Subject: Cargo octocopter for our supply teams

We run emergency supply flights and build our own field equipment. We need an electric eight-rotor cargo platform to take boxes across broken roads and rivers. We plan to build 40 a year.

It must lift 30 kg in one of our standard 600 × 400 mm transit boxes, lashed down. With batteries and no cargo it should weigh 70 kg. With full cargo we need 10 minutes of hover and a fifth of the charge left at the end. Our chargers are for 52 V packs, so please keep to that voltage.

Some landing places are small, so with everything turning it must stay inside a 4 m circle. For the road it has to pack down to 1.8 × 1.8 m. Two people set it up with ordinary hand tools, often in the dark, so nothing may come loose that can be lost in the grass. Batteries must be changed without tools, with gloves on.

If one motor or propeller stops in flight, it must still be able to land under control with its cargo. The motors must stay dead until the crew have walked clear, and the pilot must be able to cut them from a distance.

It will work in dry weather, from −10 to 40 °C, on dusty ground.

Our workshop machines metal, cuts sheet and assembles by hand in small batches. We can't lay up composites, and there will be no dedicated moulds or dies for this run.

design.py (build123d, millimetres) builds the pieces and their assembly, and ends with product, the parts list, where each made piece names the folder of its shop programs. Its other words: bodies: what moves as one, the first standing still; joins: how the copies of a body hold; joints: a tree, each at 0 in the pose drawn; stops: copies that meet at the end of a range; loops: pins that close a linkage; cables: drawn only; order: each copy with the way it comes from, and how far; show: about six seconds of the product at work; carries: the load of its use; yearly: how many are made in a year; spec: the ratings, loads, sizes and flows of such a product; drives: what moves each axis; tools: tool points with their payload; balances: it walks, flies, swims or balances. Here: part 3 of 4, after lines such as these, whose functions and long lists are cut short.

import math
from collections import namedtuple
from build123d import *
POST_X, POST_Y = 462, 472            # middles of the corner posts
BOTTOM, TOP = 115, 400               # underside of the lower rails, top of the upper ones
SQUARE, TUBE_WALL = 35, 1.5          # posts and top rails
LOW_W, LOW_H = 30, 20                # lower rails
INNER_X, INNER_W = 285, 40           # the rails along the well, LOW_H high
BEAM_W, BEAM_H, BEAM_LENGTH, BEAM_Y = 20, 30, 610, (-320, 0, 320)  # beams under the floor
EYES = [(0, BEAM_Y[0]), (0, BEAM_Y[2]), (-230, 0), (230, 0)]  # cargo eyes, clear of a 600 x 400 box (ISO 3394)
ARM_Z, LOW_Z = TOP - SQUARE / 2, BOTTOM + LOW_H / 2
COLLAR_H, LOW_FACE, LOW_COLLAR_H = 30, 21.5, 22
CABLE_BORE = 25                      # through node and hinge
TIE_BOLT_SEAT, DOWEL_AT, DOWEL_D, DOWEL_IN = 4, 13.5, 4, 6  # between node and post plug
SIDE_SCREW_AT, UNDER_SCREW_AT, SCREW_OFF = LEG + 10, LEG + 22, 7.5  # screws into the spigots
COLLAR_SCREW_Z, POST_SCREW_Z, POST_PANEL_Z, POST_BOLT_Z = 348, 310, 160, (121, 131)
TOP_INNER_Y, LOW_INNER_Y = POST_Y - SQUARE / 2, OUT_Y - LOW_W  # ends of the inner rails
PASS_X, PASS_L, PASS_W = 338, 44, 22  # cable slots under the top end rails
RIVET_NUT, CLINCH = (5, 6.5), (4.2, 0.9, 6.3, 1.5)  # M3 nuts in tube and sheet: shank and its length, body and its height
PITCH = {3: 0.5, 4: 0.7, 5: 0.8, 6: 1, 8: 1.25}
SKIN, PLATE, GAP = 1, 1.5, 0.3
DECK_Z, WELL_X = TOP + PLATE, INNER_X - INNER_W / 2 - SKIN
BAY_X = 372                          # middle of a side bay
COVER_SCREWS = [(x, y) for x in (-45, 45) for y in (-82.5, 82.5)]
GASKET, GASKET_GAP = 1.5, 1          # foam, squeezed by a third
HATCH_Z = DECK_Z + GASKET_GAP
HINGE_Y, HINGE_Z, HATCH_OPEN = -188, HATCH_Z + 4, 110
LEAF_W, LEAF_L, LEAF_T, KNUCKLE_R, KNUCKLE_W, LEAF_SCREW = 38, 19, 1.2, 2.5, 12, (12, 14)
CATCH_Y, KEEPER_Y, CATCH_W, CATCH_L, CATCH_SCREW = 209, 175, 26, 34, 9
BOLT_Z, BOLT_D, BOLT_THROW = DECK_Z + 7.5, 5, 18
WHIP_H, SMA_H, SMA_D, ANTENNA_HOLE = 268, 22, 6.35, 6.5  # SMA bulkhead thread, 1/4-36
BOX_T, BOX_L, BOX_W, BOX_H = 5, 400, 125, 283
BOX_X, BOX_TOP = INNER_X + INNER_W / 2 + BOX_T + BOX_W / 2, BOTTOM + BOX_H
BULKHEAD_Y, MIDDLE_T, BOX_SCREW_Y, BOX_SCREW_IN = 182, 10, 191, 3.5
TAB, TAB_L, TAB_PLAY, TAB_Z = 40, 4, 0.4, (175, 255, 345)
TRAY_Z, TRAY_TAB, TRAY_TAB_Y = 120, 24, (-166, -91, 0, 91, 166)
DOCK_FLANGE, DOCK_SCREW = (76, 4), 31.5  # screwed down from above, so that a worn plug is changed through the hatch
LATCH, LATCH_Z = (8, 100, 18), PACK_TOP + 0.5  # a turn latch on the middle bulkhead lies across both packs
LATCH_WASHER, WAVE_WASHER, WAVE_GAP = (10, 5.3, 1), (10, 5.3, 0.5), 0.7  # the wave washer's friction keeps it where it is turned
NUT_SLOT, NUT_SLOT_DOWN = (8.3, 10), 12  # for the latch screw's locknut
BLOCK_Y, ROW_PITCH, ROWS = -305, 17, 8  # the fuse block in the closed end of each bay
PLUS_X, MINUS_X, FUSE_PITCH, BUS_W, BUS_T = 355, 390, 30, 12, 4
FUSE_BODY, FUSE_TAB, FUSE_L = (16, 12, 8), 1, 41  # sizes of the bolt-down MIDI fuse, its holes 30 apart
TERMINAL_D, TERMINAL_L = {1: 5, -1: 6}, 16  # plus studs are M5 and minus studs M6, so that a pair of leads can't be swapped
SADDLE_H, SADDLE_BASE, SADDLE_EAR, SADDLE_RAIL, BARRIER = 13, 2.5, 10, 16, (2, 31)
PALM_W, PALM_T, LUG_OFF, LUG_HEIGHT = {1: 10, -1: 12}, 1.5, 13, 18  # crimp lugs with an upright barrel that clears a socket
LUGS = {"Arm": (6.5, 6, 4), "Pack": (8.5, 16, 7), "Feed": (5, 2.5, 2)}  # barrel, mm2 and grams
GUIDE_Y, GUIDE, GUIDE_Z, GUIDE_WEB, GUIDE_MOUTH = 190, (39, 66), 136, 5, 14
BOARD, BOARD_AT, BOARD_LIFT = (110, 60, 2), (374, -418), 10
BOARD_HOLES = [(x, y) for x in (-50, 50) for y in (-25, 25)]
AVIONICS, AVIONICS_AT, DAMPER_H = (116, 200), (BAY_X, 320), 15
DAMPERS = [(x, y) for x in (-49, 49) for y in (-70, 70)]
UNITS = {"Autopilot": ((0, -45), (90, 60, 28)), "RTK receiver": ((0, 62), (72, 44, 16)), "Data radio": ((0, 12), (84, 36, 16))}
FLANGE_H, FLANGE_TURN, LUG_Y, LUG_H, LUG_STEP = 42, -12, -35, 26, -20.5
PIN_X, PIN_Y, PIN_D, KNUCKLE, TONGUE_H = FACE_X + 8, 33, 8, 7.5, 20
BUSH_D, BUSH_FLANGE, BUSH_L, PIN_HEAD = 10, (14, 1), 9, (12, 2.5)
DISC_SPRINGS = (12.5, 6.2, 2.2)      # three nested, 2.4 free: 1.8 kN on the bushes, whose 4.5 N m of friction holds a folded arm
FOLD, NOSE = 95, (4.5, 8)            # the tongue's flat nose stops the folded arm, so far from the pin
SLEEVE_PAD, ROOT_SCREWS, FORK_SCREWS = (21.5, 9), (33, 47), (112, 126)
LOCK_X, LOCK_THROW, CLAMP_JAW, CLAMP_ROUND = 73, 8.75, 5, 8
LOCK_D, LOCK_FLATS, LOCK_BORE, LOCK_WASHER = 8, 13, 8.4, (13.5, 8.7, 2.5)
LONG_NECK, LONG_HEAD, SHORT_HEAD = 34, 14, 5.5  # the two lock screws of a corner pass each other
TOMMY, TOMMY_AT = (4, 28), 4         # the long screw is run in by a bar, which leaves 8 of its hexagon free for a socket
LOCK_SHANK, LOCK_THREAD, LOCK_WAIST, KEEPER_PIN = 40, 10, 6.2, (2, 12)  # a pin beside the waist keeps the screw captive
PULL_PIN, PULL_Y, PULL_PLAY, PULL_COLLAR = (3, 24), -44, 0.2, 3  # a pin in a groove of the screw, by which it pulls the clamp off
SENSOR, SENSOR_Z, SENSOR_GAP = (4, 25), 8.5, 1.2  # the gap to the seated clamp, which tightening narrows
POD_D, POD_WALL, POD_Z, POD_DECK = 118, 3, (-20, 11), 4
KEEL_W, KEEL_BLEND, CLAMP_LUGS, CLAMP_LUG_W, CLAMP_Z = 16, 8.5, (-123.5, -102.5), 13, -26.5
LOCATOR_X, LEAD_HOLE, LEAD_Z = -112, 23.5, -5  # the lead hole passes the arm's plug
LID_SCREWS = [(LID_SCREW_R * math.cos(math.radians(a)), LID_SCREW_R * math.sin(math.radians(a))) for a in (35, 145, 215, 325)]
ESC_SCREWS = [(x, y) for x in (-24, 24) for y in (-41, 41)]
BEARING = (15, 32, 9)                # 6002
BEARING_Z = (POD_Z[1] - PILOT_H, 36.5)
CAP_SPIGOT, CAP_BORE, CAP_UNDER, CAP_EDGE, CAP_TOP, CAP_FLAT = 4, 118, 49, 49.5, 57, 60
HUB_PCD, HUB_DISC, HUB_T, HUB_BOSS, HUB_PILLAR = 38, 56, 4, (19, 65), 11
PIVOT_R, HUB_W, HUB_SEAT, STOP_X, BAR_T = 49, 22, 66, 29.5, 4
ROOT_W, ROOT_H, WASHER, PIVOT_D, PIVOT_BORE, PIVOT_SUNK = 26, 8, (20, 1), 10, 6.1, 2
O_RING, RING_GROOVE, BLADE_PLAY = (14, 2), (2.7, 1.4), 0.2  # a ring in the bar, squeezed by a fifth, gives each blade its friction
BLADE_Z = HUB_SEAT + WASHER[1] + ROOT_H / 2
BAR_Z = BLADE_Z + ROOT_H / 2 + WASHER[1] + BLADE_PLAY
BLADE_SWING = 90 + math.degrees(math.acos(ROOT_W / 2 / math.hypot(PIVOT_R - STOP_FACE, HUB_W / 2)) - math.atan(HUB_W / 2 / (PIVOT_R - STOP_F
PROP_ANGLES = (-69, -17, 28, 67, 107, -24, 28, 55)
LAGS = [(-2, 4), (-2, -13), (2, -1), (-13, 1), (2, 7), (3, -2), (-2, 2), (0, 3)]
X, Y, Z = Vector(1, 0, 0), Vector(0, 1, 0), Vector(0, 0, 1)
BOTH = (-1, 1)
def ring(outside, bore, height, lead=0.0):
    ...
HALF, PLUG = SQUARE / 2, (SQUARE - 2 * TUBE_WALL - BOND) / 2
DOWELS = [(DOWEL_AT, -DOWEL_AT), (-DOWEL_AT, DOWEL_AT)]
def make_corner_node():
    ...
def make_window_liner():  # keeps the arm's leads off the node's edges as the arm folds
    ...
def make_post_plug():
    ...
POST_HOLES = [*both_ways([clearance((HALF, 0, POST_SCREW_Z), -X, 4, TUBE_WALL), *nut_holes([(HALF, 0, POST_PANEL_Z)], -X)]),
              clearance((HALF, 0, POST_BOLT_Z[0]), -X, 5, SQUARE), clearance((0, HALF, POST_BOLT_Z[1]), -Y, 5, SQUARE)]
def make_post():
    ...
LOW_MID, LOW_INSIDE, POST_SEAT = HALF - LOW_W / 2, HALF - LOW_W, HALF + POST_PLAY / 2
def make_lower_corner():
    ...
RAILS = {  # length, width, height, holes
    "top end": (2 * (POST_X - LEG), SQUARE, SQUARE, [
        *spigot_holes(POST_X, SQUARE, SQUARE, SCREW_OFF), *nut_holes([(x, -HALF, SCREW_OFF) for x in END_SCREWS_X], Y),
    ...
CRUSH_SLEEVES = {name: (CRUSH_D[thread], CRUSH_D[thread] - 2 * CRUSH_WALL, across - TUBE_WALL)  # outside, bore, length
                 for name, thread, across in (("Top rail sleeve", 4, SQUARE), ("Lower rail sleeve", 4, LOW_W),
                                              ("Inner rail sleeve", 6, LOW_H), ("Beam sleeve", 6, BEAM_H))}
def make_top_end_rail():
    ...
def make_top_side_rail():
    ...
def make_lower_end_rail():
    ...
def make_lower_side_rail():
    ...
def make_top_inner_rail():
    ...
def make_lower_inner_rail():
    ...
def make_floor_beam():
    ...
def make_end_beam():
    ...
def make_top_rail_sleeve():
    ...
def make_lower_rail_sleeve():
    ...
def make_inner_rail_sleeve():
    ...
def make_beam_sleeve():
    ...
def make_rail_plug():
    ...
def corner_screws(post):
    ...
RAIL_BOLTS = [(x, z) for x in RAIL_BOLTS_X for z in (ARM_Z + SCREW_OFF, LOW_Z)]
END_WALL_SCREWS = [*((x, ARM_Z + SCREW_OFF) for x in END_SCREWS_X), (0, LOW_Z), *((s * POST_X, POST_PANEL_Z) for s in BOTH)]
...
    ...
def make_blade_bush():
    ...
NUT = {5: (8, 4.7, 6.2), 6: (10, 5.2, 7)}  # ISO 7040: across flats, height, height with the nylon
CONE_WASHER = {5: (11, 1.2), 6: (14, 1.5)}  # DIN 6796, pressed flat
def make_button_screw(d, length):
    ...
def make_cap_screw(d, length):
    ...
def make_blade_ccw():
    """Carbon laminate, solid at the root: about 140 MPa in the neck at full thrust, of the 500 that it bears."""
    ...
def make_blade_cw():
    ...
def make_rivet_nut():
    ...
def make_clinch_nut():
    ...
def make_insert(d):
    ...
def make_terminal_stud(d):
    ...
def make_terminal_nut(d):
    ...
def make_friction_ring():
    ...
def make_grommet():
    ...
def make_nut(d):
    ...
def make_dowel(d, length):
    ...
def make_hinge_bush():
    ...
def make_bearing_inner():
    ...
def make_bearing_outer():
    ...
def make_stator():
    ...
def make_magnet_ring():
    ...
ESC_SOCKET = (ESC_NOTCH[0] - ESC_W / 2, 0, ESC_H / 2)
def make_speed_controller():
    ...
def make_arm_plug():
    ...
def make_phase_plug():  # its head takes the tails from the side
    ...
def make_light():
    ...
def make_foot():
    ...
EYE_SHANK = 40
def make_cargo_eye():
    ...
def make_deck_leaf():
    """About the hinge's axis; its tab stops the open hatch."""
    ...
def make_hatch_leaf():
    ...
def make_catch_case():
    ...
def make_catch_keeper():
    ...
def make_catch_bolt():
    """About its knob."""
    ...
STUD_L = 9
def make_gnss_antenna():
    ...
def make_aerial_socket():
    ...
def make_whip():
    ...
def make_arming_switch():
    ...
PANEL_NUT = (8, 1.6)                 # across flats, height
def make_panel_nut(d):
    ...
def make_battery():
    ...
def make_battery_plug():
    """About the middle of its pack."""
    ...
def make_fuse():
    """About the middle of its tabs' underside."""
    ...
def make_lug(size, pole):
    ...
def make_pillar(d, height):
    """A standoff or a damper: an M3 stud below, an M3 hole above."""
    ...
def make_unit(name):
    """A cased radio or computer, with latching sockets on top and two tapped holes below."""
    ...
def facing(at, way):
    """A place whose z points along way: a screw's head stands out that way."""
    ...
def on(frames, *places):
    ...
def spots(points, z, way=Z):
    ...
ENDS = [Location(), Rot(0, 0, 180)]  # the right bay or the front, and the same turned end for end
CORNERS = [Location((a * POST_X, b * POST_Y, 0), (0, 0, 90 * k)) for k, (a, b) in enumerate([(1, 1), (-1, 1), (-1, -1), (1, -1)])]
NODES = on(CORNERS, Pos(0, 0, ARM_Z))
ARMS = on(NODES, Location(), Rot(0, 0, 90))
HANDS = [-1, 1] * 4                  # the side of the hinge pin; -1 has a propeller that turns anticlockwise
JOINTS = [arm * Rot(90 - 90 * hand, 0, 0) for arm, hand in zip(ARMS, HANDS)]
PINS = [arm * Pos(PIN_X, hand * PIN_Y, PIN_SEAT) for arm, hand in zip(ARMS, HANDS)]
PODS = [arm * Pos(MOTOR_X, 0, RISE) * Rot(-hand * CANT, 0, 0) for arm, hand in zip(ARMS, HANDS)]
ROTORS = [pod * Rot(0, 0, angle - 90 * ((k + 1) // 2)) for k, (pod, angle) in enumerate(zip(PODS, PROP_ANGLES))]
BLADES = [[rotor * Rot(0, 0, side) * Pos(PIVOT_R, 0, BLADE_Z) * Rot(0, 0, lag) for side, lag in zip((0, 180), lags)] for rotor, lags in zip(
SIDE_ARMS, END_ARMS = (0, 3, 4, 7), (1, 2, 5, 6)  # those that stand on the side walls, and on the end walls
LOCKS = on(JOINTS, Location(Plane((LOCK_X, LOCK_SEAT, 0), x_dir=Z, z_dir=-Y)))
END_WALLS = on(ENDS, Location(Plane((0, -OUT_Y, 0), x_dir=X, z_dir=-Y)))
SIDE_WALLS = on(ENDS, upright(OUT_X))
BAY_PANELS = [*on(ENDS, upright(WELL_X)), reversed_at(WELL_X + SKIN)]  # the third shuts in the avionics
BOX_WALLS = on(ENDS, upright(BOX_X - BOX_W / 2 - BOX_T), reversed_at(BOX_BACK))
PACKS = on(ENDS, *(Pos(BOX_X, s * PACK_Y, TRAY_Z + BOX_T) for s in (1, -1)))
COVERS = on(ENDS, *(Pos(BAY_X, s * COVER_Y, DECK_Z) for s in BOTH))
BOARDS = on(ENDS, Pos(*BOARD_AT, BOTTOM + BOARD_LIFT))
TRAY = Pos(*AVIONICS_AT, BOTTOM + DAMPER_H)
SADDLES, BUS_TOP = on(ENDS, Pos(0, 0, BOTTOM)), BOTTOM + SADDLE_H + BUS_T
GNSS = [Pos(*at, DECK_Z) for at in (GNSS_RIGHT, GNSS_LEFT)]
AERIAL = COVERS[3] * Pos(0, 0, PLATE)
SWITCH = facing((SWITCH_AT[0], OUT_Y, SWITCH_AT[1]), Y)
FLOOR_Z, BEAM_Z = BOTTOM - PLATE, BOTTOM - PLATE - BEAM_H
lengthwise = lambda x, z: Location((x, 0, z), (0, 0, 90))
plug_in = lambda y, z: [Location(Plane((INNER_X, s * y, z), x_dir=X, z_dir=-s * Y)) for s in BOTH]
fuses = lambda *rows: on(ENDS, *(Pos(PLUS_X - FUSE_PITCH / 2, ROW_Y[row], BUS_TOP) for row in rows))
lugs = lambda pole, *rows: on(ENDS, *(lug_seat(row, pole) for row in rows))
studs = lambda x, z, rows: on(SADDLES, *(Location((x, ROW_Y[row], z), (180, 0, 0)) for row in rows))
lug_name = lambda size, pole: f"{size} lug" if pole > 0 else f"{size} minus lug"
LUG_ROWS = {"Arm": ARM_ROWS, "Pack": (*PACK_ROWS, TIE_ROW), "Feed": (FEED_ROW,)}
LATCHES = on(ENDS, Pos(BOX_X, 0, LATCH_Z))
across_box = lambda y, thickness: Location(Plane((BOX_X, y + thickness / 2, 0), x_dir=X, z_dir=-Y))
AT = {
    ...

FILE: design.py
    "Post dowel": on(NODES, *spots(DOWELS, -HALF - DOWEL_IN)),
    "Tie bolt": on(NODES, Pos(0, 0, TIE_BOLT_SEAT - HALF)),
    "Post": CORNERS,
    "Foot": CORNERS,
    "Lower corner": on(CORNERS, Pos(0, 0, BOTTOM)),
    "Post bolt": on(CORNERS, facing((LOW_FACE, 0, POST_BOLT_Z[0]), X), facing((0, LOW_FACE, POST_BOLT_Z[1]), Y)),
    "Top end rail": on(ENDS, Pos(0, -POST_Y, ARM_Z)),
    "Top side rail": on(ENDS, lengthwise(POST_X, ARM_Z)),
    "Lower end rail": on(ENDS, Pos(0, -POST_Y - LOW_MID, LOW_Z)),
    "Lower side rail": on(ENDS, lengthwise(POST_X + LOW_MID, LOW_Z)),
    "Top inner rail": on(ENDS, lengthwise(INNER_X, TOP - LOW_H / 2)),
    "Lower inner rail": on(ENDS, lengthwise(INNER_X, LOW_Z)),
    "Rail plug": on(ENDS, *plug_in(TOP_INNER_Y, TOP - LOW_H / 2), *plug_in(LOW_INNER_Y, LOW_Z)),
    "Spigot screw": on(NODES, *spots([(-UNDER_SCREW_AT, -SCREW_OFF), (-SCREW_OFF, -UNDER_SCREW_AT)], -HALF, -Z)),
    "Front wall": END_WALLS[:1],
    "Rear wall": END_WALLS[1:],
    "Top rail sleeve": on(END_WALLS, *spots(RAIL_BOLTS[::2], TUBE_WALL - SQUARE)),
    "Lower rail sleeve": on(END_WALLS, *spots(RAIL_BOLTS[1::2], TUBE_WALL - LOW_W)),
    "Rail bolt": on(END_WALLS, *spots(RAIL_BOLTS, SKIN)),
    "End screw": on(END_WALLS, *spots(corner_screws(POST_X), SKIN)),
    "End wall screw": on(END_WALLS, *spots(END_WALL_SCREWS, SKIN)),
    "Side wall": SIDE_WALLS,
    "Side screw": on(SIDE_WALLS, *spots(corner_screws(POST_Y), SKIN)),
    "Side wall screw": on(SIDE_WALLS, *spots(SIDE_WALL_SCREWS, SKIN)),

    "Bay panel": BAY_PANELS,
    "Bay panel screw": on(BAY_PANELS[:2], *spots(BAY_PANEL_HOLES, 0, -Z)) + on(BAY_PANELS[2:], *spots(BAY_PANEL_HOLES, SKIN)),
    "Floor": [Pos(0, 0, FLOOR_Z)],
    "Floor corner screw": spots(FLOOR_M4, FLOOR_Z, -Z),
    "Floor screw": spots(FLOOR_M3, FLOOR_Z, -Z),
    "Floor beam": [Pos(0, BEAM_Y[1], BEAM_Z + BEAM_H / 2)],
    "End beam": [Pos(0, y, BEAM_Z + BEAM_H / 2) for y in BEAM_Y[::2]],
    "Beam bolt": spots(BEAM_BOLTS, BOTTOM + LOW_H),
    "Inner rail sleeve": spots(BEAM_BOLTS, BOTTOM + TUBE_WALL),
    "Beam sleeve": spots(BEAM_BOLTS + EYES, FLOOR_Z - TUBE_WALL, -Z),
    "Beam nut": spots(BEAM_BOLTS + EYES, BEAM_Z, -Z),
    "Cargo eye": spots(EYES, BOTTOM),
    "Right deck": [Pos(0, 0, TOP)],
    "Left deck": [ENDS[1] * Pos(0, 0, TOP)],
    "Deck screw": on(ENDS, *spots(DECK_M3, DECK_Z)),
    "Deck end screw": on(ENDS, *spots(DECK_M4, DECK_Z)),
    "Corner cap": on(CORNERS, Pos(0, 0, DECK_Z)),
    "Cap screw": on(CORNERS, *spots(CAP_SCREWS, DECK_Z + PLATE)),
    "Bay cover": COVERS[:3],
    "Aerial cover": COVERS[3:],
    "Cover screw": on(COVERS, *spots(COVER_SCREWS, PLATE)),
    "Hatch": on(ENDS, Pos(BAY_X, 0, HATCH_Z)),
    "Hatch gasket": on(ENDS, Pos(BAY_X, 0, HATCH_Z - GASKET)),
    "Deck leaf": on(ENDS, Pos(BAY_X, HINGE_Y, HINGE_Z)),
    "Hatch leaf": on(ENDS, Pos(BAY_X, HINGE_Y, HINGE_Z)),
    "Catch case": on(ENDS, Pos(BAY_X, CATCH_Y, BOLT_Z)),
    "Catch bolt": on(ENDS, Pos(BAY_X, CATCH_Y - BOLT_THROW / 2, BOLT_Z)),
    "Catch keeper": on(ENDS, Pos(BAY_X, KEEPER_Y, BOLT_Z)),
    "Deck fitting screw": on(ENDS, *spots(DECK_LEAF + DECK_CATCH, DECK_Z + LEAF_T)),
    "Hatch fitting screw": on(ENDS, *spots(HATCH_LEAF + HATCH_KEEPER, HATCH_Z + PLATE + LEAF_T)),
    "GNSS antenna": GNSS,
    "Aerial socket": [AERIAL],
    "Whip": [AERIAL],
    "Antenna nut": on([*GNSS, AERIAL], facing((0, 0, -PLATE), -Z)),
    "Arming switch": [SWITCH],
    "Switch nut": [SWITCH * Pos(0, 0, SKIN)],
    "Battery wall": BOX_WALLS,
    "Battery bulkhead": on(ENDS, *(across_box(s * BULKHEAD_Y, BOX_T) for s in BOTH)),
    "Middle bulkhead": on(ENDS, across_box(0, MIDDLE_T)),
    "Pack latch": LATCHES,
    "Latch washer": on(LATCHES, Pos(0, 0, LATCH[2])),
    "Wave washer": on(LATCHES, Pos(0, 0, LATCH[2] + LATCH_WASHER[2])),
    "Latch screw": on(LATCHES, Pos(0, 0, LATCH[2] + LATCH_WASHER[2] + WAVE_GAP)),
    "Latch nut": on(LATCHES, Location((0, 0, -NUT_SLOT_DOWN), (180, 0, 90))),
    "Battery tray": on(ENDS, Pos(BOX_X, 0, TRAY_Z)),
    "Cable guide": on(ENDS, *(Location(Plane((BOX_BACK, s * GUIDE_Y + BOX_T / 2, 0), x_dir=X, z_dir=-Y)) for s in BOTH)),
    "Box screw": on(BOX_WALLS[::2], *spots(BOX_SCREWS, BOX_T)),
    "Battery": PACKS,
    "Battery plug": PACKS,
    "Battery plug screw": on(PACKS, *spots(DOCK_HOLES, DOCK_FLANGE[1])),
    "Busbar saddle": SADDLES,
    "Saddle screw": on(SADDLES, *spots(SADDLE_SCREWS, SADDLE_BASE)),
    "Plus stud": studs(PLUS_X, SADDLE_H, range(ROWS)),
    "Minus stud": studs(MINUS_X, SADDLE_H, range(ROWS)),
    "Fuse post": studs(FUSED_X, SADDLE_H + BUS_T, FUSED_ROWS),
    "Busbar": on(SADDLES, Pos(PLUS_X, BLOCK_Y, SADDLE_H)),
    "Minus busbar": on(SADDLES, Pos(MINUS_X, BLOCK_Y, SADDLE_H)),
    "Busbar screw": on(SADDLES, *spots(BUS_SCREWS, SADDLE_H + BUS_T)),
    "Drive fuse": fuses(*ARM_ROWS),
    "Tie fuse": fuses(TIE_ROW),
    "Feed fuse": fuses(FEED_ROW),
    **{lug_name(size, pole): lugs(pole, *rows) for size, rows in LUG_ROWS.items() for pole in BOTH},
    "Plus nut": on(lugs(1, *range(ROWS)), Pos(0, 0, PALM_T)) + on(fuses(*FUSED_ROWS), Pos(FUSE_PITCH / 2, 0, FUSE_TAB)),
    "Minus nut": on(lugs(-1, *range(ROWS)), Pos(0, 0, PALM_T)),
    "Standoff": spots(STANDOFFS, BOTTOM),
    "Bay board": BOARDS,
    "Board screw": on(BOARDS, *spots(BOARD_HOLES, BOARD[2])),
    "Damper": spots(FLOOR_DAMPERS, BOTTOM),
    "Avionics tray": [TRAY],
    "Damper screw": on([TRAY], *spots(DAMPERS, PLATE)),
    **{name: [TRAY * Pos(*at, PLATE)] for name, (at, _) in UNITS.items()},
    "Unit screw": on([TRAY], *spots(TRAY_SCREWS, 0, -Z)),
    "Hinge root": JOINTS,
    "Root screw": on(JOINTS, *(facing((x, SLEEVE_PAD[0], 0), Y) for x in ROOT_SCREWS)),
    "Hinge bush": on(PINS, *(facing((0, 0, s * TONGUE_H / 2 - PIN_SEAT), s * Z) for s in BOTH)),
    "Hinge fork": JOINTS,
    "Fork screw": on(JOINTS, *(facing((x, SLEEVE_PAD[0], 0), Y) for x in FORK_SCREWS)),
    "Hinge pin": PINS,
    "Fork bush": on(PINS, facing((0, 0, -PIN_SHANK), -Z)),
    "Disc springs": on(PINS, facing((0, 0, -PIN_SHANK - BUSH_FLANGE[1]), -Z)),
    "Pin nut": on(PINS, facing((0, 0, -PIN_SHANK - BUSH_FLANGE[1] - DISC_SPRINGS[2]), -Z)),
    "Lock clamp": JOINTS,
    "Pull pin": [joint * facing((*PULL_AT, hand * -PULL_PIN[1] / 2), hand * Z) for joint, hand in zip(JOINTS, HANDS)],
    "Lock sensor": on(JOINTS, facing((SENSOR_X, SENSOR_Y, SENSOR_Z), Y)),
    "Long lock screw": [LOCKS[k] for k in SIDE_ARMS],
    "Short lock screw": [LOCKS[k] for k in END_ARMS],
    "Lock washer": on(LOCKS, Pos(0, 0, -LOCK_WASHER[2])),
    "Tommy bar": [LOCKS[k] * facing((0, -TOMMY[1] / 2, LONG_NECK + TOMMY_AT), Y) for k in SIDE_ARMS],
    "Keeper pin": [joint * facing((*KEEPER_AT, hand * -KEEPER_PIN[1] / 2), hand * Z) for joint, hand in zip(JOINTS, HANDS)],
    "Arm tube": ARMS,
    "Motor mount": PODS,
    "Clamp screw": on(PODS, *(facing((x, -KEEL_W / 2, CLAMP_Z), -Y) for x in CLAMP_LUGS)),
    "Locating screw": [pod * facing((LOCATOR_X, -hand * SLEEVE_PAD[0], 0), -hand * Y) for pod, hand in zip(PODS, HANDS)],
    "Light": on(PODS, Pos(0, 0, LID_TOP)),
    "Mount cover": on(PODS, Pos(0, 0, POD_Z[0])),
    "Mount cover screw": on(PODS, *spots(LID_SCREWS, POD_Z[0], -Z)),
    "Speed controller": on(PODS, Pos(0, 0, LID_TOP)),
    "Arm plug": on(PODS, Pos(0, 0, LID_TOP) * Pos(ESC_SOCKET)),
    "Controller screw": on(PODS, *spots(ESC_SCREWS, POD_Z[0], -Z)),
    "Stator carrier": PODS,
    "Motor screw": on(PODS, *spots(MOTOR_SCREWS, POD_CEILING, -Z)),
    "Stator": PODS,
    "Phase plug": PODS,
    "Bearing outer": on(PODS, *(Pos(0, 0, z) for z in BEARING_Z)),
    "Outer spacer": on(PODS, Pos(0, 0, BEARING_Z[0] + BEARING[2])),
    "Bearing inner": on(ROTORS, *(Pos(0, 0, z) for z in BEARING_Z)),
    "Inner spacer": on(ROTORS, Pos(0, 0, BEARING_Z[0] + BEARING[2])),
    "Motor shaft": ROTORS,
    "Shaft washer": on(ROTORS, Pos(0, 0, BEARING_Z[0] - 1.6)),
    "Shaft screw": on(ROTORS, facing((0, 0, BEARING_Z[0] - 1.6), -Z)),
    "Bell cap": ROTORS,
    "Bell ring": ROTORS,
    "Magnet ring": ROTORS,
    "Hub": ROTORS,
    "Hub screw": on(ROTORS, *spots(HUB_SCREWS, CAP_TOP + HUB_T)),
    "Blade bush": on(ROTORS, *spots(PIVOTS, HUB_SEAT - PIVOT_SUNK)),
    "Blade washer": on(ROTORS, *spots(PIVOTS, HUB_SEAT), *spots(PIVOTS, BLADE_Z + ROOT_H / 2)),
    "Friction ring": on(ROTORS, *spots(PIVOTS, BAR_Z + (RING_GROOVE[1] - BLADE_PLAY) / 2)),
    "Blade CCW": [blade for pair in BLADES[::2] for blade in pair],
    "Blade CW": [blade for pair in BLADES[1::2] for blade in pair],
    "Hub bar": on(ROTORS, Pos(0, 0, BAR_Z)),
    "Pivot screw": on(ROTORS, *spots(PIVOTS, BAR_Z + BAR_T)),
    "Bar screw": on(ROTORS, *spots(BAR_SCREWS, BAR_Z + BAR_T)),
    "Centre screw": on(ROTORS, Pos(0, 0, BAR_Z + BAR_T)),
}


def mouths(holes, d):
    return [facing(hole.at, -Vector(hole.along)) for hole in holes if hole.d == d]


INSERTS = {}                         # for each tube, plate or saddle, the copies that are set in it before it is fitted, and how
for insert, how, host, seats in [
        ("Rivet nut", "crimp", "Post", mouths(POST_HOLES, RIVET_NUT[0])),
        *(("Rivet nut", "crimp", f"{name.capitalize()} rail", mouths(RAILS[name][3], RIVET_NUT[0])) for name in RAILS),
        *(("Clinch nut", "press", host, mouths(holes, CLINCH[0]))
          for host, holes in (("Floor", FLOOR_NUTS), ("Right deck", DECK_NUTS), ("Left deck", DECK_NUTS), ("Hatch", HATCH_NUTS))),
        ("Grommet", "snap", "Top end rail", [Pos(s * PASS_X, 0, -HALF) * Rot(180, 0, 0) for s in BOTH]),
        ("Tray insert", "press", "Battery tray", spots(TRAY_SEATS, BOX_T)),
        ("Saddle insert", "press", "Busbar saddle", spots(BUS_SCREWS, SADDLE_H))]:
    for i, frame in enumerate(AT[host]):
        for seat in seats:
            AT.setdefault(insert, []).append(frame * seat)
            INSERTS.setdefault(f"{host}-{i + 1}", {})[f"{insert}-{len(AT[insert])}"] = how


def placed(name, piece):
    return [place * piece for place in AT[name]]


if __name__ == "__main__":
    assembly = Compound(children=[
        *placed("Corner node", make_corner_node()),  # Corner node
        *placed("Window liner", make_window_liner()),  # Window liner
        *placed("Post plug", make_post_plug()),  # Post plug
        *placed("Collar screw", make_button_screw(4, 8)),  # Collar screw
        *placed("Post dowel", make_dowel(DOWEL_D, 2 * DOWEL_IN)),  # Post dowel
        *placed("Tie bolt", make_button_screw(8, 16)),  # Tie bolt
        *placed("Post", make_post()),  # Post
        *placed("Foot", make_foot()),  # Foot
        *placed("Lower corner", make_lower_corner()),  # Lower corner
        *placed("Post bolt", make_button_screw(5, 50)),  # Post bolt
        *placed("Top end rail", make_top_end_rail()),  # Top end rail
        *placed("Top side rail", make_top_side_rail()),  # Top side rail
        *placed("Lower end rail", make_lower_end_rail()),  # Lower end rail
        *placed("Lower side rail", make_lower_side_rail()),  # Lower side rail
        *placed("Top inner rail", make_top_inner_rail()),  # Top inner rail
        *placed("Lower inner rail", make_lower_inner_rail()),  # Lower inner rail
        *placed("Rail plug", make_rail_plug()),  # Rail plug
        *placed("Rivet nut", make_rivet_nut()),  # Rivet nut
        *placed("Clinch nut", make_clinch_nut()),  # Clinch nut
        *placed("Grommet", make_grommet()),  # Grommet
        *placed("Spigot screw", make_button_screw(4, 8)),  # Spigot screw
        *placed("Front wall", make_front_wall()),  # Front wall
        *placed("Rear wall", make_rear_wall()),  # Rear wall
        *placed("Top rail sleeve", make_top_rail_sleeve()),  # Top rail sleeve
        *placed("Lower rail sleeve", make_lower_rail_sleeve()),  # Lower rail sleeve
        *placed("Rail bolt", make_button_screw(4, 45)),  # Rail bolt
        *placed("End screw", make_button_screw(4, 8)),  # End screw
        *placed("End wall screw", make_button_screw(3, 8)),  # End wall screw
        *placed("Side wall", make_side_wall()),  # Side wall
        *placed("Side screw", make_button_screw(4, 8)),  # Side screw
        *placed("Side wall screw", make_button_screw(3, 8)),  # Side wall screw
        *placed("Bay panel", make_bay_panel()),  # Bay panel
        *placed("Bay panel screw", make_button_screw(3, 8)),  # Bay panel screw
        *placed("Floor", make_floor()),  # Floor
        *placed("Floor corner screw", make_button_screw(4, 8)),  # Floor corner screw
        *placed("Floor screw", make_button_screw(3, 8)),  # Floor screw
        *placed("Floor beam", make_floor_beam()),  # Floor beam
        *placed("End beam", make_end_beam()),  # End beam
        *placed("Inner rail sleeve", make_inner_rail_sleeve()),  # Inner rail sleeve
        *placed("Beam sleeve", make_beam_sleeve()),  # Beam sleeve
        *placed("Beam bolt", make_button_screw(6, 60)),  # Beam bolt
        *placed("Beam nut", make_nut(6)),  # Beam nut
        *placed("Cargo eye", make_cargo_eye()),  # Cargo eye
        *placed("Right deck", make_right_deck()),  # Right deck
        *placed("Left deck", make_left_deck()),  # Left deck
        *placed("Deck screw", make_button_screw(3, 8)),  # Deck screw
        *placed("Deck end screw", make_button_screw(4, 8)),  # Deck end screw
        *placed("Corner cap", make_corner_cap()),  # Corner cap
        *placed("Cap screw", make_button_screw(4, 8)),  # Cap screw
        *placed("Bay cover", make_bay_cover()),  # Bay cover
        *placed("Aerial cover", make_aerial_cover()),  # Aerial cover
        *placed("Cover screw", make_button_screw(3, 5)),  # Cover screw
        *placed("Hatch", make_hatch()),  # Hatch
        *placed("Hatch gasket", make_hatch_gasket()),  # Hatch gasket
        *placed("Deck leaf", make_deck_leaf()),  # Deck leaf
        *placed("Hatch leaf", make_hatch_leaf()),  # Hatch leaf
        *placed("Catch case", make_catch_case()),  # Catch case
        *placed("Catch bolt", make_catch_bolt()),  # Catch bolt
        *placed("Catch keeper", make_catch_keeper()),  # Catch keeper
        *placed("Deck fitting screw", make_button_screw(3, 5)),  # Deck fitting screw
        *placed("Hatch fitting screw", make_button_screw(3, 5)),  # Hatch fitting screw
        *placed("GNSS antenna", make_gnss_antenna()),  # GNSS antenna
        *placed("Aerial socket", make_aerial_socket()),  # Aerial socket
        *placed("Whip", make_whip()),  # Whip
        *placed("Antenna nut", make_panel_nut(SMA_D)),  # Antenna nut
        *placed("Arming switch", make_arming_switch()),  # Arming switch
        *placed("Switch nut", make_panel_nut(6)),  # Switch nut
        *placed("Battery wall", make_battery_wall()),  # Battery wall
        *placed("Battery bulkhead", make_battery_bulkhead()),  # Battery bulkhead
        *placed("Middle bulkhead", make_middle_bulkhead()),  # Middle bulkhead
        *placed("Pack latch", make_pack_latch()),  # Pack latch
        *placed("Latch washer", ring(*LATCH_WASHER)),  # Latch washer
        *placed("Wave washer", ring(*WAVE_WASHER)),  # Wave washer
        *placed("Latch screw", make_cap_screw(5, 40)),  # Latch screw
        *placed("Latch nut", make_nut(5)),  # Latch nut
        *placed("Battery tray", make_battery_tray()),  # Battery tray
        *placed("Tray insert", make_insert(4)),  # Tray insert
        *placed("Cable guide", make_cable_guide()),  # Cable guide
        *placed("Box screw", make_button_screw(3, 12)),  # Box screw
        *placed("Battery", make_battery()),  # Battery
        *placed("Battery plug", make_battery_plug()),  # Battery plug
        *placed("Battery plug screw", make_button_screw(4, 8)),  # Battery plug screw
        *placed("Busbar saddle", make_busbar_saddle()),  # Busbar saddle
        *placed("Saddle insert", make_insert(3)),  # Saddle insert
        *placed("Saddle screw", make_button_screw(3, 6)),  # Saddle screw
        *placed("Plus stud", make_terminal_stud(5)),  # Plus stud
        *placed("Minus stud", make_terminal_stud(6)),  # Minus stud
        *placed("Fuse post", make_terminal_stud(5)),  # Fuse post
        *placed("Busbar", make_busbar()),  # Busbar
        *placed("Minus busbar", make_minus_busbar()),  # Minus busbar
        *placed("Busbar screw", make_button_screw(3, 8)),  # Busbar screw
        *placed("Drive fuse", make_fuse()),  # Drive fuse
        *placed("Tie fuse", make_fuse()),  # Tie fuse
        *placed("Feed fuse", make_fuse()),  # Feed fuse
        *placed("Arm lug", make_lug("Arm", 1)),  # Arm lug
        *placed("Arm minus lug", make_lug("Arm", -1)),  # Arm minus lug
        *placed("Pack lug", make_lug("Pack", 1)),  # Pack lug
        *placed("Pack minus lug", make_lug("Pack", -1)),  # Pack minus lug
        *placed("Feed lug", make_lug("Feed", 1)),  # Feed lug
        *placed("Feed minus lug", make_lug("Feed", -1)),  # Feed minus lug
        *placed("Plus nut", make_terminal_nut(5)),  # Plus nut
        *placed("Minus nut", make_terminal_nut(6)),  # Minus nut
        *placed("Standoff", make_pillar(6, BOARD_LIFT)),  # Standoff
        *placed("Bay board", make_bay_board()),  # Bay board
        *placed("Board screw", make_button_screw(3, 6)),  # Board screw
        *placed("Damper", make_pillar(10, DAMPER_H)),  # Damper
        *placed("Avionics tray", make_avionics_tray()),  # Avionics tray
        *placed("Damper screw", make_button_screw(3, 6)),  # Damper screw
        *placed("Autopilot", make_unit("Autopilot")),  # Autopilot
        *placed("RTK receiver", make_unit("RTK receiver")),  # RTK receiver
        *placed("Data radio", make_unit("Data radio")),  # Data radio
        *placed("Unit screw", make_button_screw(3, 6)),  # Unit screw
        *placed("Hinge root", make_hinge_root()),  # Hinge root
        *placed("Root screw", make_button_screw(4, 8)),  # Root screw
        *placed("Hinge bush", make_hinge_bush()),  # Hinge bush
        *placed("Hinge fork", make_hinge_fork()),  # Hinge fork
        *placed("Fork screw", make_button_screw(4, 6)),  # Fork screw
        *placed("Hinge pin", make_hinge_pin()),  # Hinge pin
        *placed("Fork bush", make_hinge_bush()),  # Fork bush
        *placed("Disc springs", ring(*DISC_SPRINGS)),  # Disc springs
        *placed("Pin nut", make_nut(6)),  # Pin nut
        *placed("Lock clamp", make_lock_clamp()),  # Lock clamp
        *placed("Pull pin", make_dowel(*PULL_PIN)),  # Pull pin
        *placed("Lock sensor", make_dowel(*SENSOR)),  # Lock sensor
        *placed("Long lock screw", make_long_lock_screw()),  # Long lock screw
        *placed("Short lock screw", make_short_lock_screw()),  # Short lock screw
        *placed("Lock washer", ring(*LOCK_WASHER)),  # Lock washer
        *placed("Keeper pin", make_dowel(*KEEPER_PIN)),  # Keeper pin
        *placed("Tommy bar", make_dowel(*TOMMY)),  # Tommy bar
        *placed("Arm tube", make_arm_tube()),  # Arm tube
        *placed("Motor mount", make_motor_mount()),  # Motor mount
        *placed("Clamp screw", make_cap_screw(4, 16)),  # Clamp screw
        *placed("Locating screw", make_button_screw(4, 6)),  # Locating screw
        *placed("Light", make_light()),  # Light
        *placed("Mount cover", make_mount_cover()),  # Mount cover
        *placed("Mount cover screw", make_button_screw(3, 6)),  # Mount cover screw
        *placed("Speed controller", make_speed_controller()),  # Speed controller
        *placed("Arm plug", make_arm_plug()),  # Arm plug
        *placed("Controller screw", make_button_screw(3, 6)),  # Controller screw
        *placed("Stator carrier", make_stator_carrier()),  # Stator carrier
        *placed("Motor screw", make_cap_screw(5, 12)),  # Motor screw
        *placed("Stator", make_stator()),  # Stator
        *placed("Phase plug", make_phase_plug()),  # Phase plug
        *placed("Bearing outer", make_bearing_outer()),  # Bearing outer
        *placed("Outer spacer", make_outer_spacer()),  # Outer spacer
        *placed("Bearing inner", make_bearing_inner()),  # Bearing inner
        *placed("Inner spacer", make_inner_spacer()),  # Inner spacer
        *placed("Motor shaft", make_motor_shaft()),  # Motor shaft
        *placed("Shaft washer", ring(18, 6.4, 1.6)),  # Shaft washer
        *placed("Shaft screw", make_button_screw(6, 12)),  # Shaft screw
        *placed("Bell cap", make_bell_cap()),  # Bell cap
        *placed("Bell ring", make_bell_ring()),  # Bell ring
        *placed("Magnet ring", make_magnet_ring()),  # Magnet ring
        *placed("Hub", make_hub()),  # Hub
        *placed("Hub screw", make_cap_screw(4, 12)),  # Hub screw
        *placed("Blade bush", make_blade_bush()),  # Blade bush
        *placed("Blade washer", ring(WASHER[0], PIVOT_D + 0.1, WASHER[1])),  # Blade washer
        *placed("Friction ring", make_friction_ring()),  # Friction ring
        *placed("Blade CCW", make_blade_ccw()),  # Blade CCW
        *placed("Blade CW", make_blade_cw()),  # Blade CW
        *placed("Hub bar", make_hub_bar()),  # Hub bar
        *placed("Pivot screw", make_button_screw(6, 25)),  # Pivot screw
        *placed("Bar screw", make_button_screw(3, 8)),  # Bar screw
        *placed("Centre screw", make_button_screw(5, 30)),  # Centre screw
    ])


# ================================================================ the product
def names(piece, k=0, sets=1):
    """The copies of a piece that belong to set k of so many (arms, corners, bays)."""
    n = len(AT[piece]) // sets
    return [f"{piece}-{k * n + i + 1}" for i in range(n)]


def one(piece, k=0):
    return f"{piece}-{k + 1}"


def place_of(copy):
    piece, _, number = copy.rpartition("-")
    return AT[piece][int(number) - 1]


def point(frame, at=(0, 0, 0)):
    return [round(v, 4) for v in (frame * Pos(at)).position]


def way(frame, along=Z):
    return [round(v, 6) for v in (frame * Pos(Vector(along).normalized())).position - frame.position]


def made(name, material, finish, **more):
    return {name: {"folder": name.lower().replace(" ", "_"), "material": material, "finish": finish, **more}}


def bought(what, pieces, **more):
    return {piece: {"bought": what, **more} for piece in pieces}


def thread(male, d, start, end, pitch=None):
    return {"male": male, "d": d, "pitch": pitch or PITCH[d], "from": list(start), "to": list(end)}


def pillar_threads(height):
    return [thread(True, 3, (0, 0, 0), (0, 0, -5)), thread(False, 3, (0, 0, height), (0, 0, height - 6))]


def tapped_base(points):
    return [thread(False, 3, (x, y, 0), (x, y, 6)) for x, y in points]


AL, AL_HARD, AL_SHEET, STAINLESS = "aluminium 6061-T6", "aluminium 7075-T6", "aluminium 5052-H32", "stainless steel 303"
ANODISED, PANEL, LID, BLACK, BRIGHT = "#26272b anodised", "#2b2b2d paint", "#3c3f45 paint", "blackened steel", "stainless steel"
SMA_PITCH = round(25.4 / 36, 3)
STUD = [thread(True, SMA_D, (0, 0, 0), (0, 0, -STUD_L), SMA_PITCH)]
PIECES = {}

for material, finish, members in [
        (AL_HARD, ANODISED, ["Corner node", "Hinge root", "Hinge fork", "Hub", "Hub bar"]),
        (AL, ANODISED, ["Post plug", "Post", "Lower corner", "Top end rail", "Top side rail", "Lower end rail", "Lower side rail", "Top inner rail",
                        "Lower inner rail", "Rail plug", "Floor beam", "End beam", *CRUSH_SLEEVES, "Motor mount", "Mount cover", "Stator carrier", "Bell cap"]),
        (AL, "#34363b anodised", ["Arm tube"]),
        (AL_SHEET, PANEL, ["Front wall", "Rear wall", "Side wall", "Bay panel", "Floor", "Right deck", "Left deck", "Corner cap", "Avionics tray"]),
        (AL_SHEET, LID, ["Bay cover", "Aerial cover", "Hatch"]), (AL, "#c0203a anodised", ["Pack latch"]),
        ("ABS V0", "black plastic", ["Battery wall", "Battery bulkhead", "Middle bulkhead", "Battery tray", "Cable guide"]),
        (STAINLESS, BRIGHT, ["Motor shaft", "Outer spacer", "Inner spacer", "Blade bush"]),
        ("stainless steel 420", BRIGHT, ["Hinge pin"]),
        ("alloy steel 42CrMo4", BLACK, ["Long lock screw", "Short lock screw"]), ("alloy steel 42CrMo4", "black paint", ["Lock clamp"]),
        ("mild steel S235", "#1e1e21 paint", ["Bell ring"]),
        ("foam", "black foam", ["Hatch gasket"]), ("copper", "tin", ["Busbar", "Minus busbar"]), ("PA12", "black plastic", ["Busbar saddle", "Window liner"]),
        ("FR4", "green", ["Bay board"])]:
    for member in members:
        PIECES |= made(member, material, finish)
for member in ("Long lock screw", "Short lock screw"):
    PIECES[member]["threads"] = [thread(True, LOCK_D, (0, 0, WAIST_END), (0, 0, -LOCK_SHANK))]
PIECES["Hinge pin"]["threads"] = [thread(True, 6, (0, 0, PIN_THREAD), (0, 0, -PIN_L))]
PIECES["Hinge root"]["threads"] = [thread(False, LOCK_D, (LOCK_X, LUG_Y, 0), (LOCK_X, -CABLE_BORE / 2, 0))]
for what, finish, members in [
        ("ISO7380 M3x5", BRIGHT, ["Deck fitting screw", "Hatch fitting screw"]), ("ISO7380 M3x5", BLACK, ["Cover screw"]),
        ("ISO7380 M3x6", BLACK, ["Mount cover screw", "Controller screw"]), ("ISO7380 M3x6", BRIGHT, ["Board screw", "Damper screw", "Unit screw", "Saddle screw"]),
        ("ISO7380 M3x8", BLACK, ["End wall screw", "Side wall screw", "Floor screw", "Deck screw"]),
        ("ISO7380 M3x8", BRIGHT, ["Bay panel screw", "Busbar screw", "Bar screw"]), ("ISO7380 M3x12", BLACK, ["Box screw"]),
        ("ISO7380 M4x6", BRIGHT, ["Fork screw", "Locating screw"]), ("ISO7380 M4x8", BLACK, ["Side screw"]),
        ("ISO7380 M4x8", BRIGHT, ["Spigot screw", "End screw", "Floor corner screw", "Deck end screw", "Cap screw", "Root screw", "Collar screw", "Battery plug screw"]),
        ("ISO7380 M4x45", BRIGHT, ["Rail bolt"]), ("ISO7380 M5x30", BRIGHT, ["Centre screw"]),
        ("ISO7380 M5x50", BLACK, ["Post bolt"]), ("ISO7380 M6x60", BLACK, ["Beam bolt"]), ("ISO7380 M6x12", BRIGHT, ["Shaft screw"]), ("ISO7380 M6x25", BLACK, ["Pivot screw"]),
        ("ISO7380 M8x16", BLACK, ["Tie bolt"]), ("ISO4762 M4x12", BRIGHT, ["Hub screw"]), ("ISO4762 M4x16", BLACK, ["Clamp screw"]),
        ("ISO4762 M5x12", BRIGHT, ["Motor screw"]), ("CLINCH M3", BRIGHT, ["Clinch nut"]), ("INSERT M3x5", "brass", ["Saddle insert"]),
        ("INSERT M4x5", "brass", ["Tray insert"]), ("ISO4762 M5x40", BRIGHT, ["Latch screw"]), ("ISO7089 M5", BRIGHT, ["Latch washer"]),
        ("DIN137 M5", BRIGHT, ["Wave washer"]), ("ISO7040 M5", BRIGHT, ["Latch nut"]),
        ("ISO7040 M6", BRIGHT, ["Beam nut", "Pin nut"]), ("ISO2338 4x12", BRIGHT, ["Post dowel"]),
        ("BEARING 6002", BRIGHT, ["Bearing inner", "Bearing outer"])]:
    PIECES |= bought(what, members, finish=finish)
PIECES |= {
    **bought("flush rivet nut M3 for a 5 mm hole, grip 0.5 to 2", ["Rivet nut"], material="aluminium 5052-H32", finish="aluminium", grams=0.25,
             threads=[thread(False, 3, (0, 0, 4 - RIVET_NUT[1]), (0, 0, -RIVET_NUT[1]))]),
    **bought("ORING 14x2", ["Friction ring"], material="rubber EPDM", finish="black rubber"),
    **bought("oval grommet for a slot 44 x 22 in a 1.5 wall", ["Grommet"], material="rubber EPDM", finish="black rubber", grams=1.5),
    **bought("disc springs DIN 2093 A 12.5 x 6.2 x 0.7, three nested", ["Disc springs"], material="stainless spring steel 301", finish=BRIGHT, grams=1.5),
    **bought("grooved pin ISO 8740 2 x 12", ["Keeper pin"], material=STAINLESS, finish=BRIGHT, grams=0.3),
    **bought("grooved pin ISO 8740 3 x 24", ["Pull pin"], material=STAINLESS, finish=BRIGHT, grams=1.3),
    **bought("grooved pin ISO 8740 4 x 28", ["Tommy bar"], material="steel C45", finish=BLACK, grams=2.7),
    **bought("wedge-locking washer pair M8, 8.7 x 13.5 x 2.5", ["Lock washer"], material="spring steel", finish=BLACK, grams=1.5),
    **bought("two-wire inductive proximity sensor 4 x 25, 5 V, range 1.5 mm, IP67", ["Lock sensor"], finish=BRIGHT, grams=2),
    **bought("SMA bulkhead nut 1/4-36", ["Antenna nut"], material="brass C360", finish="gold", grams=0.4,
             threads=[thread(False, SMA_D, (0, 0, 0), (0, 0, PANEL_NUT[1]), SMA_PITCH)]),
    **bought("ribbed rubber plug for 35 x 35 x 1.5 tube", ["Foot"], material="rubber EPDM", finish="black rubber", grams=13),
    **bought("eye bolt M6 x 40, 70 kg", ["Cargo eye"], material="stainless steel 304", finish=BRIGHT, grams=32, threads=[thread(True, 6, (0, 0, -10), (0, 0, -EYE_SHANK))]),
    **bought("stainless offset hinge 38 x 38 with 110 degree stop", ["Deck leaf", "Hatch leaf"], material="stainless steel 304", finish=BRIGHT, grams=10),
    **bought("stainless spring bolt with keeper, 18 mm throw", ["Catch case", "Catch bolt", "Catch keeper"], material="stainless steel 304", finish=BRIGHT),
    **bought("helical multi-band GNSS antenna 32 x 80, SMA bulkhead stud", ["GNSS antenna"], material="ASA", finish="black plastic", grams=35, threads=STUD),
    **bought("900 MHz whip antenna with SMA bulkhead base", ["Aerial socket"], material="brass C360", finish="gold", grams=15, threads=STUD),
    **bought("900 MHz whip antenna with SMA bulkhead base", ["Whip"], material="TPE", finish="black plastic", grams=25),
    **bought("sealed two-pole locking toggle switch 30 V 2 A", ["Arming switch"], finish=BRIGHT, grams=8, threads=[thread(True, 6, (0, 0, 0), (0, 0, 8), 0.75)]),
    **bought("panel nut M6 x 0.75", ["Switch nut"], material="brass C360", finish="nickel", grams=0.4, threads=[thread(False, 6, (0, 0, 0), (0, 0, PANEL_NUT[1]), 0.75)]),
    **bought("hard-cased smart lithium battery pack 14S 52 V 24 Ah, 240 A peak, with handle, fuse, thermistor and BMS protection: output switch, precharge, "
             "closed-to-run input, CAN, and a 2 A standby output with its button", ["Battery"], finish="#33353a plastic", grams=7000),
    **bought("floating two-pole blind-mate battery plug 80 V 150 A, 300 A peak, with five signal contacts", ["Battery plug"],
             material="PA6", finish="black plastic", grams=65),
    **{name: {"bought": f"flange bolt DIN 6921 M{d} x {TERMINAL_L}, 8.8", "material": "bolt steel 23MnB4", "finish": "zinc steel", "grams": grams,
              "threads": [thread(True, d, (0, 0, -1), (0, 0, -TERMINAL_L))]}
       for name, d, grams in (("Plus stud", 5, 4.5), ("Fuse post", 5, 4.5), ("Minus stud", 6, 7.5))},
    **{name: {"bought": f"nut M{d} with captive conical spring washer DIN 6796", "material": "steel C45", "finish": "zinc steel", "grams": grams,
              "threads": [thread(False, d, (0, 0, CONE_WASHER[d][1]), (0, 0, CONE_WASHER[d][1] + NUT[d][1]))]}
       for name, d, grams in (("Plus nut", 5, 1.9), ("Minus nut", 6, 3.9))},
    **bought("bolt-down MIDI fuse 70 V 100 A", ["Drive fuse"], finish="blue plastic", grams=5),
    **bought("bolt-down MIDI fuse 70 V 200 A", ["Tie fuse"], finish="purple plastic", grams=5),
    **bought("bolt-down MIDI fuse 70 V 30 A", ["Feed fuse"], finish="orange plastic", grams=5),
    **{lug_name(size, pole): {"bought": f"angled crimp lug M{d}, {section} mm2", "material": "copper", "finish": "tin", "grams": grams}
       for size, (_, section, grams) in LUGS.items() for pole, d in TERMINAL_D.items()},
    **bought("keyed latching plug with two power contacts, 80 V 90 A, 180 A peak, and four signal contacts", ["Arm plug"],
             material="PA6", finish="yellow plastic", grams=12),
    **bought("keyed three-pole motor plug, 6 mm contacts, 100 A, 150 A peak", ["Phase plug"], finish="black plastic", grams=14),
    **bought("carbon-fibre folding propeller blade, 34 inch, anticlockwise, sold in balanced pairs", ["Blade CCW"], finish="#414755 plastic", grams=90),
    **bought("carbon-fibre folding propeller blade, 34 inch, clockwise, sold in balanced pairs", ["Blade CW"], finish="#414755 plastic", grams=90),
    **bought("nylon standoff M3 x 10, male and female", ["Standoff"], material="PA6", finish="black plastic", grams=0.4, threads=pillar_threads(BOARD_LIFT)),
    # Four carry the 0.36 kg tray at 17 Hz, well under the rotors' 39 to 60
    **bought("silicone gel vibration damper 10 x 15, 1 N/mm, M3 male and female", ["Damper"], finish="black rubber", grams=3, threads=pillar_threads(DAMPER_H)),
    **bought("autopilot with three IMU sensors, two barometers and compass, two 5 V inputs, two CAN ports, eight throttle ports each with a switch input, 3 W", ["Autopilot"],
             finish=ANODISED, grams=130, threads=tapped_base(UNIT_SCREWS["Autopilot"])),
    **bought("two-antenna RTK GNSS receiver 5 V 1.5 W", ["RTK receiver"], finish=ANODISED, grams=60, threads=tapped_base(UNIT_SCREWS["RTK receiver"])),
    **bought("900 MHz data and pilot's link radio 5 V 3 W, with two latching contacts that the pilot opens to stop", ["Data radio"], finish="aluminium", grams=65,
             threads=tapped_base(UNIT_SCREWS["Data radio"])),
    **bought("flanged bronze bush 8 x 10 x 10", ["Hinge bush", "Fork bush"], material="phosphor bronze", finish="bronze", grams=3),
    **bought("potted navigation light module 5 V 0.5 W", ["Light"], material="PC", finish="white plastic", grams=3),
    **bought("potted field-oriented motor controller (ESC) 80 V 80 A, 120 A peak, with current telemetry and a socket for power and signal", ["Speed controller"],
             finish="aluminium", grams=210, threads=tapped_base(ESC_SCREWS)),
    **bought("frameless outrunner motor 115 x 18, 36 slots 42 poles, 85 rpm/V, 52 V 4500 W", ["Stator"], finish="copper", grams=760),
    **bought("frameless outrunner motor 115 x 18, 36 slots 42 poles, 85 rpm/V, 52 V 4500 W", ["Magnet ring"], finish="nickel", grams=175),
    **bought("large washer DIN 9021 M6", ["Shaft washer"], material="stainless steel 304", finish=BRIGHT, grams=2.8),
    **bought("PTFE thrust washer 10 x 20 x 1", ["Blade washer"], material="PTFE", finish="black plastic", grams=0.4)}

ARM_PIECES = ["Hinge fork", "Fork screw", "Fork bush", "Hinge pin", "Disc springs", "Pin nut", "Arm tube", "Motor mount", "Clamp screw", "Locating screw", "Light",
              "Mount cover", "Mount cover screw", "Speed controller", "Arm plug", "Controller screw", "Stator carrier", "Motor screw", "Stator", "Phase plug",
              "Bearing outer", "Outer spacer"]
ROTOR_PIECES = ["Bearing inner", "Inner spacer", "Motor shaft", "Shaft washer", "Shaft screw", "Bell cap", "Bell ring", "Magnet ring", "Hub", "Hub screw",
                "Blade bush", "Blade washer", "Friction ring", "Hub bar", "Pivot screw", "Bar screw", "Centre screw"]
HATCH_PIECES = ["Hatch", "Hatch gasket", "Hatch leaf", "Catch keeper", "Hatch fitting screw"]
BODIES, AXES, STOPS, LOOPS, DRIVES = {"frame": []}, [], [], [], []
JOINS = [[copy, host, how] for host, inserts in INSERTS.items() for copy, how in inserts.items()]
# Every steel screw in metal is set with thread-locker; only those of the drives are listed
LOCKED = [("Shaft screw", "Motor shaft"), ("Centre screw", "Motor shaft"), ("Pivot screw", "Hub"), ("Bar screw", "Hub"), ("Hub screw", "Bell cap"),
          ("Motor screw", "Stator carrier")]


def blades_of(k):
    return names("Blade CW" if k % 2 else "Blade CCW", k // 2, 4)


def stowed(k, lean=0):
    """The rotor's angle at which the folded blades lie back along the arm, or lean from it toward the body."""
    pointing = PROP_ANGLES[k] - 90 * ((k + 1) // 2)
    return (-HANDS[k] * (90 - pointing) + lean) % 360


def blades_folded(k, angle=90):
    return {f"blade {k + 1}a": angle - LAGS[k][0], f"blade {k + 1}b": -angle - LAGS[k][1]}


def lock_screw_of(k):
    return one("Long lock screw" if k in SIDE_ARMS else "Short lock screw", k // 2)


def tommy_of(k):
    return [one("Tommy bar", k // 2)] * (k in SIDE_ARMS)


LOCK_OPEN = 360 * LOCK_THROW / PITCH[LOCK_D]
for k, hand in enumerate(HANDS):
    n, own = k + 1, lambda piece: one(piece, k)
    BODIES[f"arm {n}"] = [copy for piece in ARM_PIECES for copy in names(piece, k, 8)]
    BODIES[f"rotor {n}"] = [copy for piece in ROTOR_PIECES for copy in names(piece, k, 8)]
    BODIES[f"lock {n}"], BODIES[f"clamp {n}"] = [lock_screw_of(k), *tommy_of(k), own("Lock washer")], [own("Lock clamp"), own("Pull pin")]
    AXES += [
        {"name": f"lock {n}", "type": "screw", "on": "frame", "moves": f"lock {n}", "at": point(LOCKS[k]), "axis": way(LOCKS[k]), "pitch": PITCH[LOCK_D],
         "range": [0, LOCK_OPEN]},
        {"name": f"clamp {n}", "type": "slide", "on": "frame", "moves": f"clamp {n}", "at": point(LOCKS[k]), "axis": way(LOCKS[k]), "range": [0, LOCK_THROW]},
        # The clamp locks the open arm; the friction of the sprung pivot holds it at every other angle
        {"name": f"fold {n}", "type": "hinge", "on": "frame", "moves": f"arm {n}", "at": point(JOINTS[k], (PIN_X, PIN_Y, 0)), "axis": [0, 0, hand], "range": [0, FOLD],
         "after": {f"lock {n}": LOCK_OPEN, f"rotor {n}": stowed(k), **blades_folded(k)}, "holds_by": [own("Hinge pin"), names("Hinge bush", k, 8)[1]]},
        {"name": f"rotor {n}", "type": "hinge", "on": f"arm {n}", "moves": f"rotor {n}", "at": point(PODS[k], (0, 0, CAP_TOP)), "axis": way(PODS[k], -hand * Z)}]
    for i, (side, blade) in enumerate(zip("ab", blades_of(k))):
        BODIES[f"blade {n}{side}"] = [blade]
        AXES.append({"name": f"blade {n}{side}", "type": "hinge", "on": f"rotor {n}", "moves": f"blade {n}{side}", "at": point(place_of(blade)), "axis": way(PODS[k]),
                     "range": [round(s * BLADE_SWING - LAGS[k][i], 1) for s in BOTH], "holds_by": [names("Blade washer", k, 8)[2 + i], blade]})
    STOPS += [{"joint": f"fold {n}", "at": at, "between": [own("Hinge fork"), own("Hinge root")]} for at in (0, FOLD)]
    STOPS.append({"joint": f"lock {n}", "at": LOCK_OPEN, "between": [lock_screw_of(k), own("Keeper pin")]})
    LOOPS.append({"between": [f"clamp {n}", f"lock {n}"], "at": point(JOINTS[k], (LOCK_X, PULL_Y, 0)), "axis": way(LOCKS[k])})
    # 0.112 N m an ampere gives 9 N m at the controller's 80 A and 13 at 120 A. Hover with cargo takes 6.8 at 2,800 rpm, full thrust 11.2 at 3,600.
    DRIVES.append({"joint": f"rotor {n}", "by": [own("Stator"), own("Magnet ring")], "rated": 8, "peak": 12, "speed": 3600 * 6, "brake": False})
    JOINS += [[own(a), own(b), how] for a, b, how in [
        ("Hinge fork", "Arm tube", "glue"), ("Motor mount", "Arm tube", "clamp"), ("Light", "Mount cover", "glue"), ("Stator", "Stator carrier", "glue"),
        ("Magnet ring", "Bell ring", "glue"), ("Bell cap", "Bell ring", "glue"), ("Motor shaft", "Bell cap", "press"), ("Keeper pin", "Hinge root", "press"),
        ("Fork bush", "Hinge fork", "press"), ("Phase plug", "Stator carrier", "glue"), ("Pull pin", "Lock clamp", "press"),
        ("Lock sensor", "Hinge root", "glue"), ("Arm plug", "Speed controller", "snap")]] + [[bar, lock_screw_of(k), "press"] for bar in tommy_of(k)]
    JOINS += [[own(piece), one("Corner node", k // 2), "glue"] for piece in ("Hinge root", "Window liner")]
    JOINS += [[bush, own("Hinge root"), "press"] for bush in names("Hinge bush", k, 8)]
    JOINS += [[screw, own(host), "glue"] for piece, host in LOCKED for screw in names(piece, k, 8)]  # thread-locker, which a key undoes
    JOINS += [[outer, own("Stator carrier"), "press"] for outer in names("Bearing outer", k, 8)]
for c in range(4):
    end, side = (1, 1, 0, 0)[c], (0, 1, 1, 0)[c]
    JOINS += [[one("Post plug", c), one("Post", c), "glue"], [one("Foot", c), one("Post", c), "press"],
              *([dowel, one("Corner node", c), "press"] for dowel in names("Post dowel", c, 4)),  # m6 in H7, tapped in and then shut in
              *([one(corner, c), one(rail, i), "glue"] for corner, level in (("Corner node", "Top"), ("Lower corner", "Lower"))
                for rail, i in ((f"{level} end rail", end), (f"{level} side rail", side)))]
for b, turn in enumerate(ENDS):
    n = b + 1
    BODIES[f"hatch {n}"] = [*(copy for piece in HATCH_PIECES for copy in names(piece, b, 2)), *INSERTS[one("Hatch", b)]]
    BODIES[f"bolt {n}"], BODIES[f"latch {n}"] = [one("Catch bolt", b)], [one("Pack latch", b), one("Latch washer", b)]
    AXES += [
        {"name": f"latch {n}", "type": "hinge", "on": "frame", "moves": f"latch {n}", "at": point(LATCHES[b]), "axis": [0, 0, 1],
         "holds_by": [one("Wave washer", b), one("Latch washer", b)]},
        {"name": f"bolt {n}", "type": "slide", "on": "frame", "moves": f"bolt {n}", "at": point(AT["Catch bolt"][b]), "axis": way(turn, Y), "range": [0, BOLT_THROW],
         "holds_by": [one("Catch bolt", b), one("Catch case", b)]},
        {"name": f"hatch {n}", "type": "hinge", "on": "frame", "moves": f"hatch {n}", "at": point(AT["Deck leaf"][b]), "axis": way(turn, X), "range": [0, HATCH_OPEN],
         "after": {f"bolt {n}": BOLT_THROW}, "holds_by": "hand"}]
    STOPS.append({"joint": f"hatch {n}", "at": HATCH_OPEN, "between": [one("Hatch leaf", b), one("Deck leaf", b)]})
    JOINS += [[one("Hatch gasket", b), one("Hatch", b), "glue"],
              *([plug, one(rail, b), "glue"] for plug, rail in zip(names("Rail plug", b, 2), ["Top inner rail"] * 2 + ["Lower inner rail"] * 2)),
              *([plate, wall, "glue"] for wall in names("Battery wall", b, 2)
                for plate in [*names("Battery bulkhead", b, 2), one("Middle bulkhead", b), one("Battery tray", b)]),
              *([guide, names("Battery wall", b, 2)[1], "glue"] for guide in names("Cable guide", b, 2)),
              *([post, one("Busbar saddle", b), "glue"] for post in names("Fuse post", b, 2)),  # the other studs are shut in under their bar
              *([pack, one("Battery tray", b), "rests"] for pack in names("Battery", b, 2))]


# ---------------------------------------------------------------- order of assembly
def put(copies, frame, along, travel):
    return {"put": [copies] if isinstance(copies, str) else list(copies), "from": way(frame, along), "travel": travel}


def driven(copies, travel=60):
    """Screws, nuts and pins, each along its own axis; those that point the same way share a step."""
    steps = {}
    for copy in copies:
        steps.setdefault(tuple(round(v, 4) + 0 for v in way(place_of(copy))), []).append(copy)
    return [put(some, place_of(some[0]), Z, travel) for some in steps.values()]


def group(name, first, *steps):
    return {"group": name, "steps": [{"put": [first]}, *steps]}


def routed(copies, frame, *moves):
    return {"put": list(copies), "path": [[round(v * Vector(move).length, 4) for v in way(frame, move)] for move in moves]}


def ready(piece, k=0):
    return f"@{one(piece, k)} with inserts"


HERE = Location()
ORDER = [group(f"{host} with inserts", host, *driven(inserts, 12)) for host, inserts in INSERTS.items()]
for c, corner in enumerate(CORNERS):
    ORDER.append(group(f"corner {c + 1}", one("Corner node", c), put(names("Window liner", c, 4) + names("Post dowel", c, 4), HERE, -Z, 20), put(one("Post plug", c), HERE, -Z, 20),
                       put(one("Tie bolt", c), HERE, Z, 60), put(ready("Post", c), HERE, -Z, 50), put(one("Lower corner", c), HERE, -Z, 150),
                       *driven(names("Post bolt", c, 4) + names("Collar screw", c, 4)), put(one("Foot", c), HERE, -Z, 30)))
for b, (left, right) in enumerate([(3, 4), (1, 2)]):
    ORDER.append(group(f"end {b + 1}", f"@corner {left}", *(put(ready(rail, b), ENDS[b], X, 50) for rail in ("Top end rail", "Lower end rail")),
                       put(f"@corner {right}", ENDS[b], X, 50)))
ORDER += [{"put": ["@end 1"]}, *(put(ready(rail, b), HERE, Y, 50) for rail in ("Top side rail", "Lower side rail") for b in range(2)), put("@end 2", HERE, Y, 50)]
ORDER += [routed(names("Spigot screw", c, 4), corner, (0, 0, -20), (100, 100, 0)) for c, corner in enumerate(CORNERS)]
for b, turn in enumerate(ENDS):
    plugs = names("Rail plug", b, 2)
    for level, pair, side in (("Top", plugs[:2], Z), ("Lower", plugs[2:], -Z)):
        ORDER += [group(f"{level} inner {b + 1}", ready(f"{level} inner rail", b), *(put(plug, place_of(plug), -Z, 35) for plug in pair)),
                  put(f"@{level} inner {b + 1}", HERE, side, 150)]
ORDER += [*driven(names("Top rail sleeve") + names("Lower rail sleeve")), put("Front wall-1", HERE, -Y, 150), put("Rear wall-1", HERE, Y, 150),
          *driven(names("Rail bolt") + names("End screw") + names("End wall screw")),
          put(ready("Floor"), HERE, -Z, 130), *driven(names("Floor corner screw") + names("Floor screw"), 20), put(names("Floor beam") + names("End beam"), HERE, -Z, 130),
          *driven(names("Inner rail sleeve") + names("Beam sleeve"), 35), *driven(names("Beam bolt") + names("Cargo eye"), 70), *driven(names("Beam nut"), 20),
          routed(["Arming switch-1"], HERE, (0, -70, 0), (0, 0, 150)), *driven(["Switch nut-1"], 25), *driven(names("Standoff") + names("Damper"), 20),
          put(names("Bay board"), HERE, Z, 300), *driven(names("Board screw"), 20),
          group("avionics", "Avionics tray-1", put([one(name) for name in UNITS], HERE, Z, 20), *driven(names("Unit screw"), 20)),
          put("@avionics", HERE, Z, 300), *driven(names("Damper screw"), 20)]
for b, turn in enumerate(ENDS):
    inner, outer = names("Battery wall", b, 2)
    slot_in = ((TAB_L + 0.2, 0, 0), (0, 0, 300))
    ORDER += [routed([inner], turn, *slot_in), *driven(names("Box screw", b, 2), 20),
              routed([ready("Battery tray", b)], turn, *slot_in), routed([*names("Battery bulkhead", b, 2), one("Middle bulkhead", b)], turn, *slot_in),
              routed([outer], turn, *slot_in), put(names("Cable guide", b, 2), turn, X, 60),
              put(names("Battery plug", b, 2), HERE, Z, 300), *driven(names("Battery plug screw", b, 2), 20),
              put(one("Latch nut", b), turn, Y, 20),
              group(f"block {b + 1}", ready("Busbar saddle", b), put(names("Plus stud", b, 2) + names("Minus stud", b, 2) + names("Fuse post", b, 2), HERE, Z, 20),
                    put([one("Busbar", b), one("Minus busbar", b)], HERE, Z, 25), *driven(names("Busbar screw", b, 2), 20)),
              put(f"@block {b + 1}", HERE, Z, 300), *driven(names("Saddle screw", b, 2), 20)]
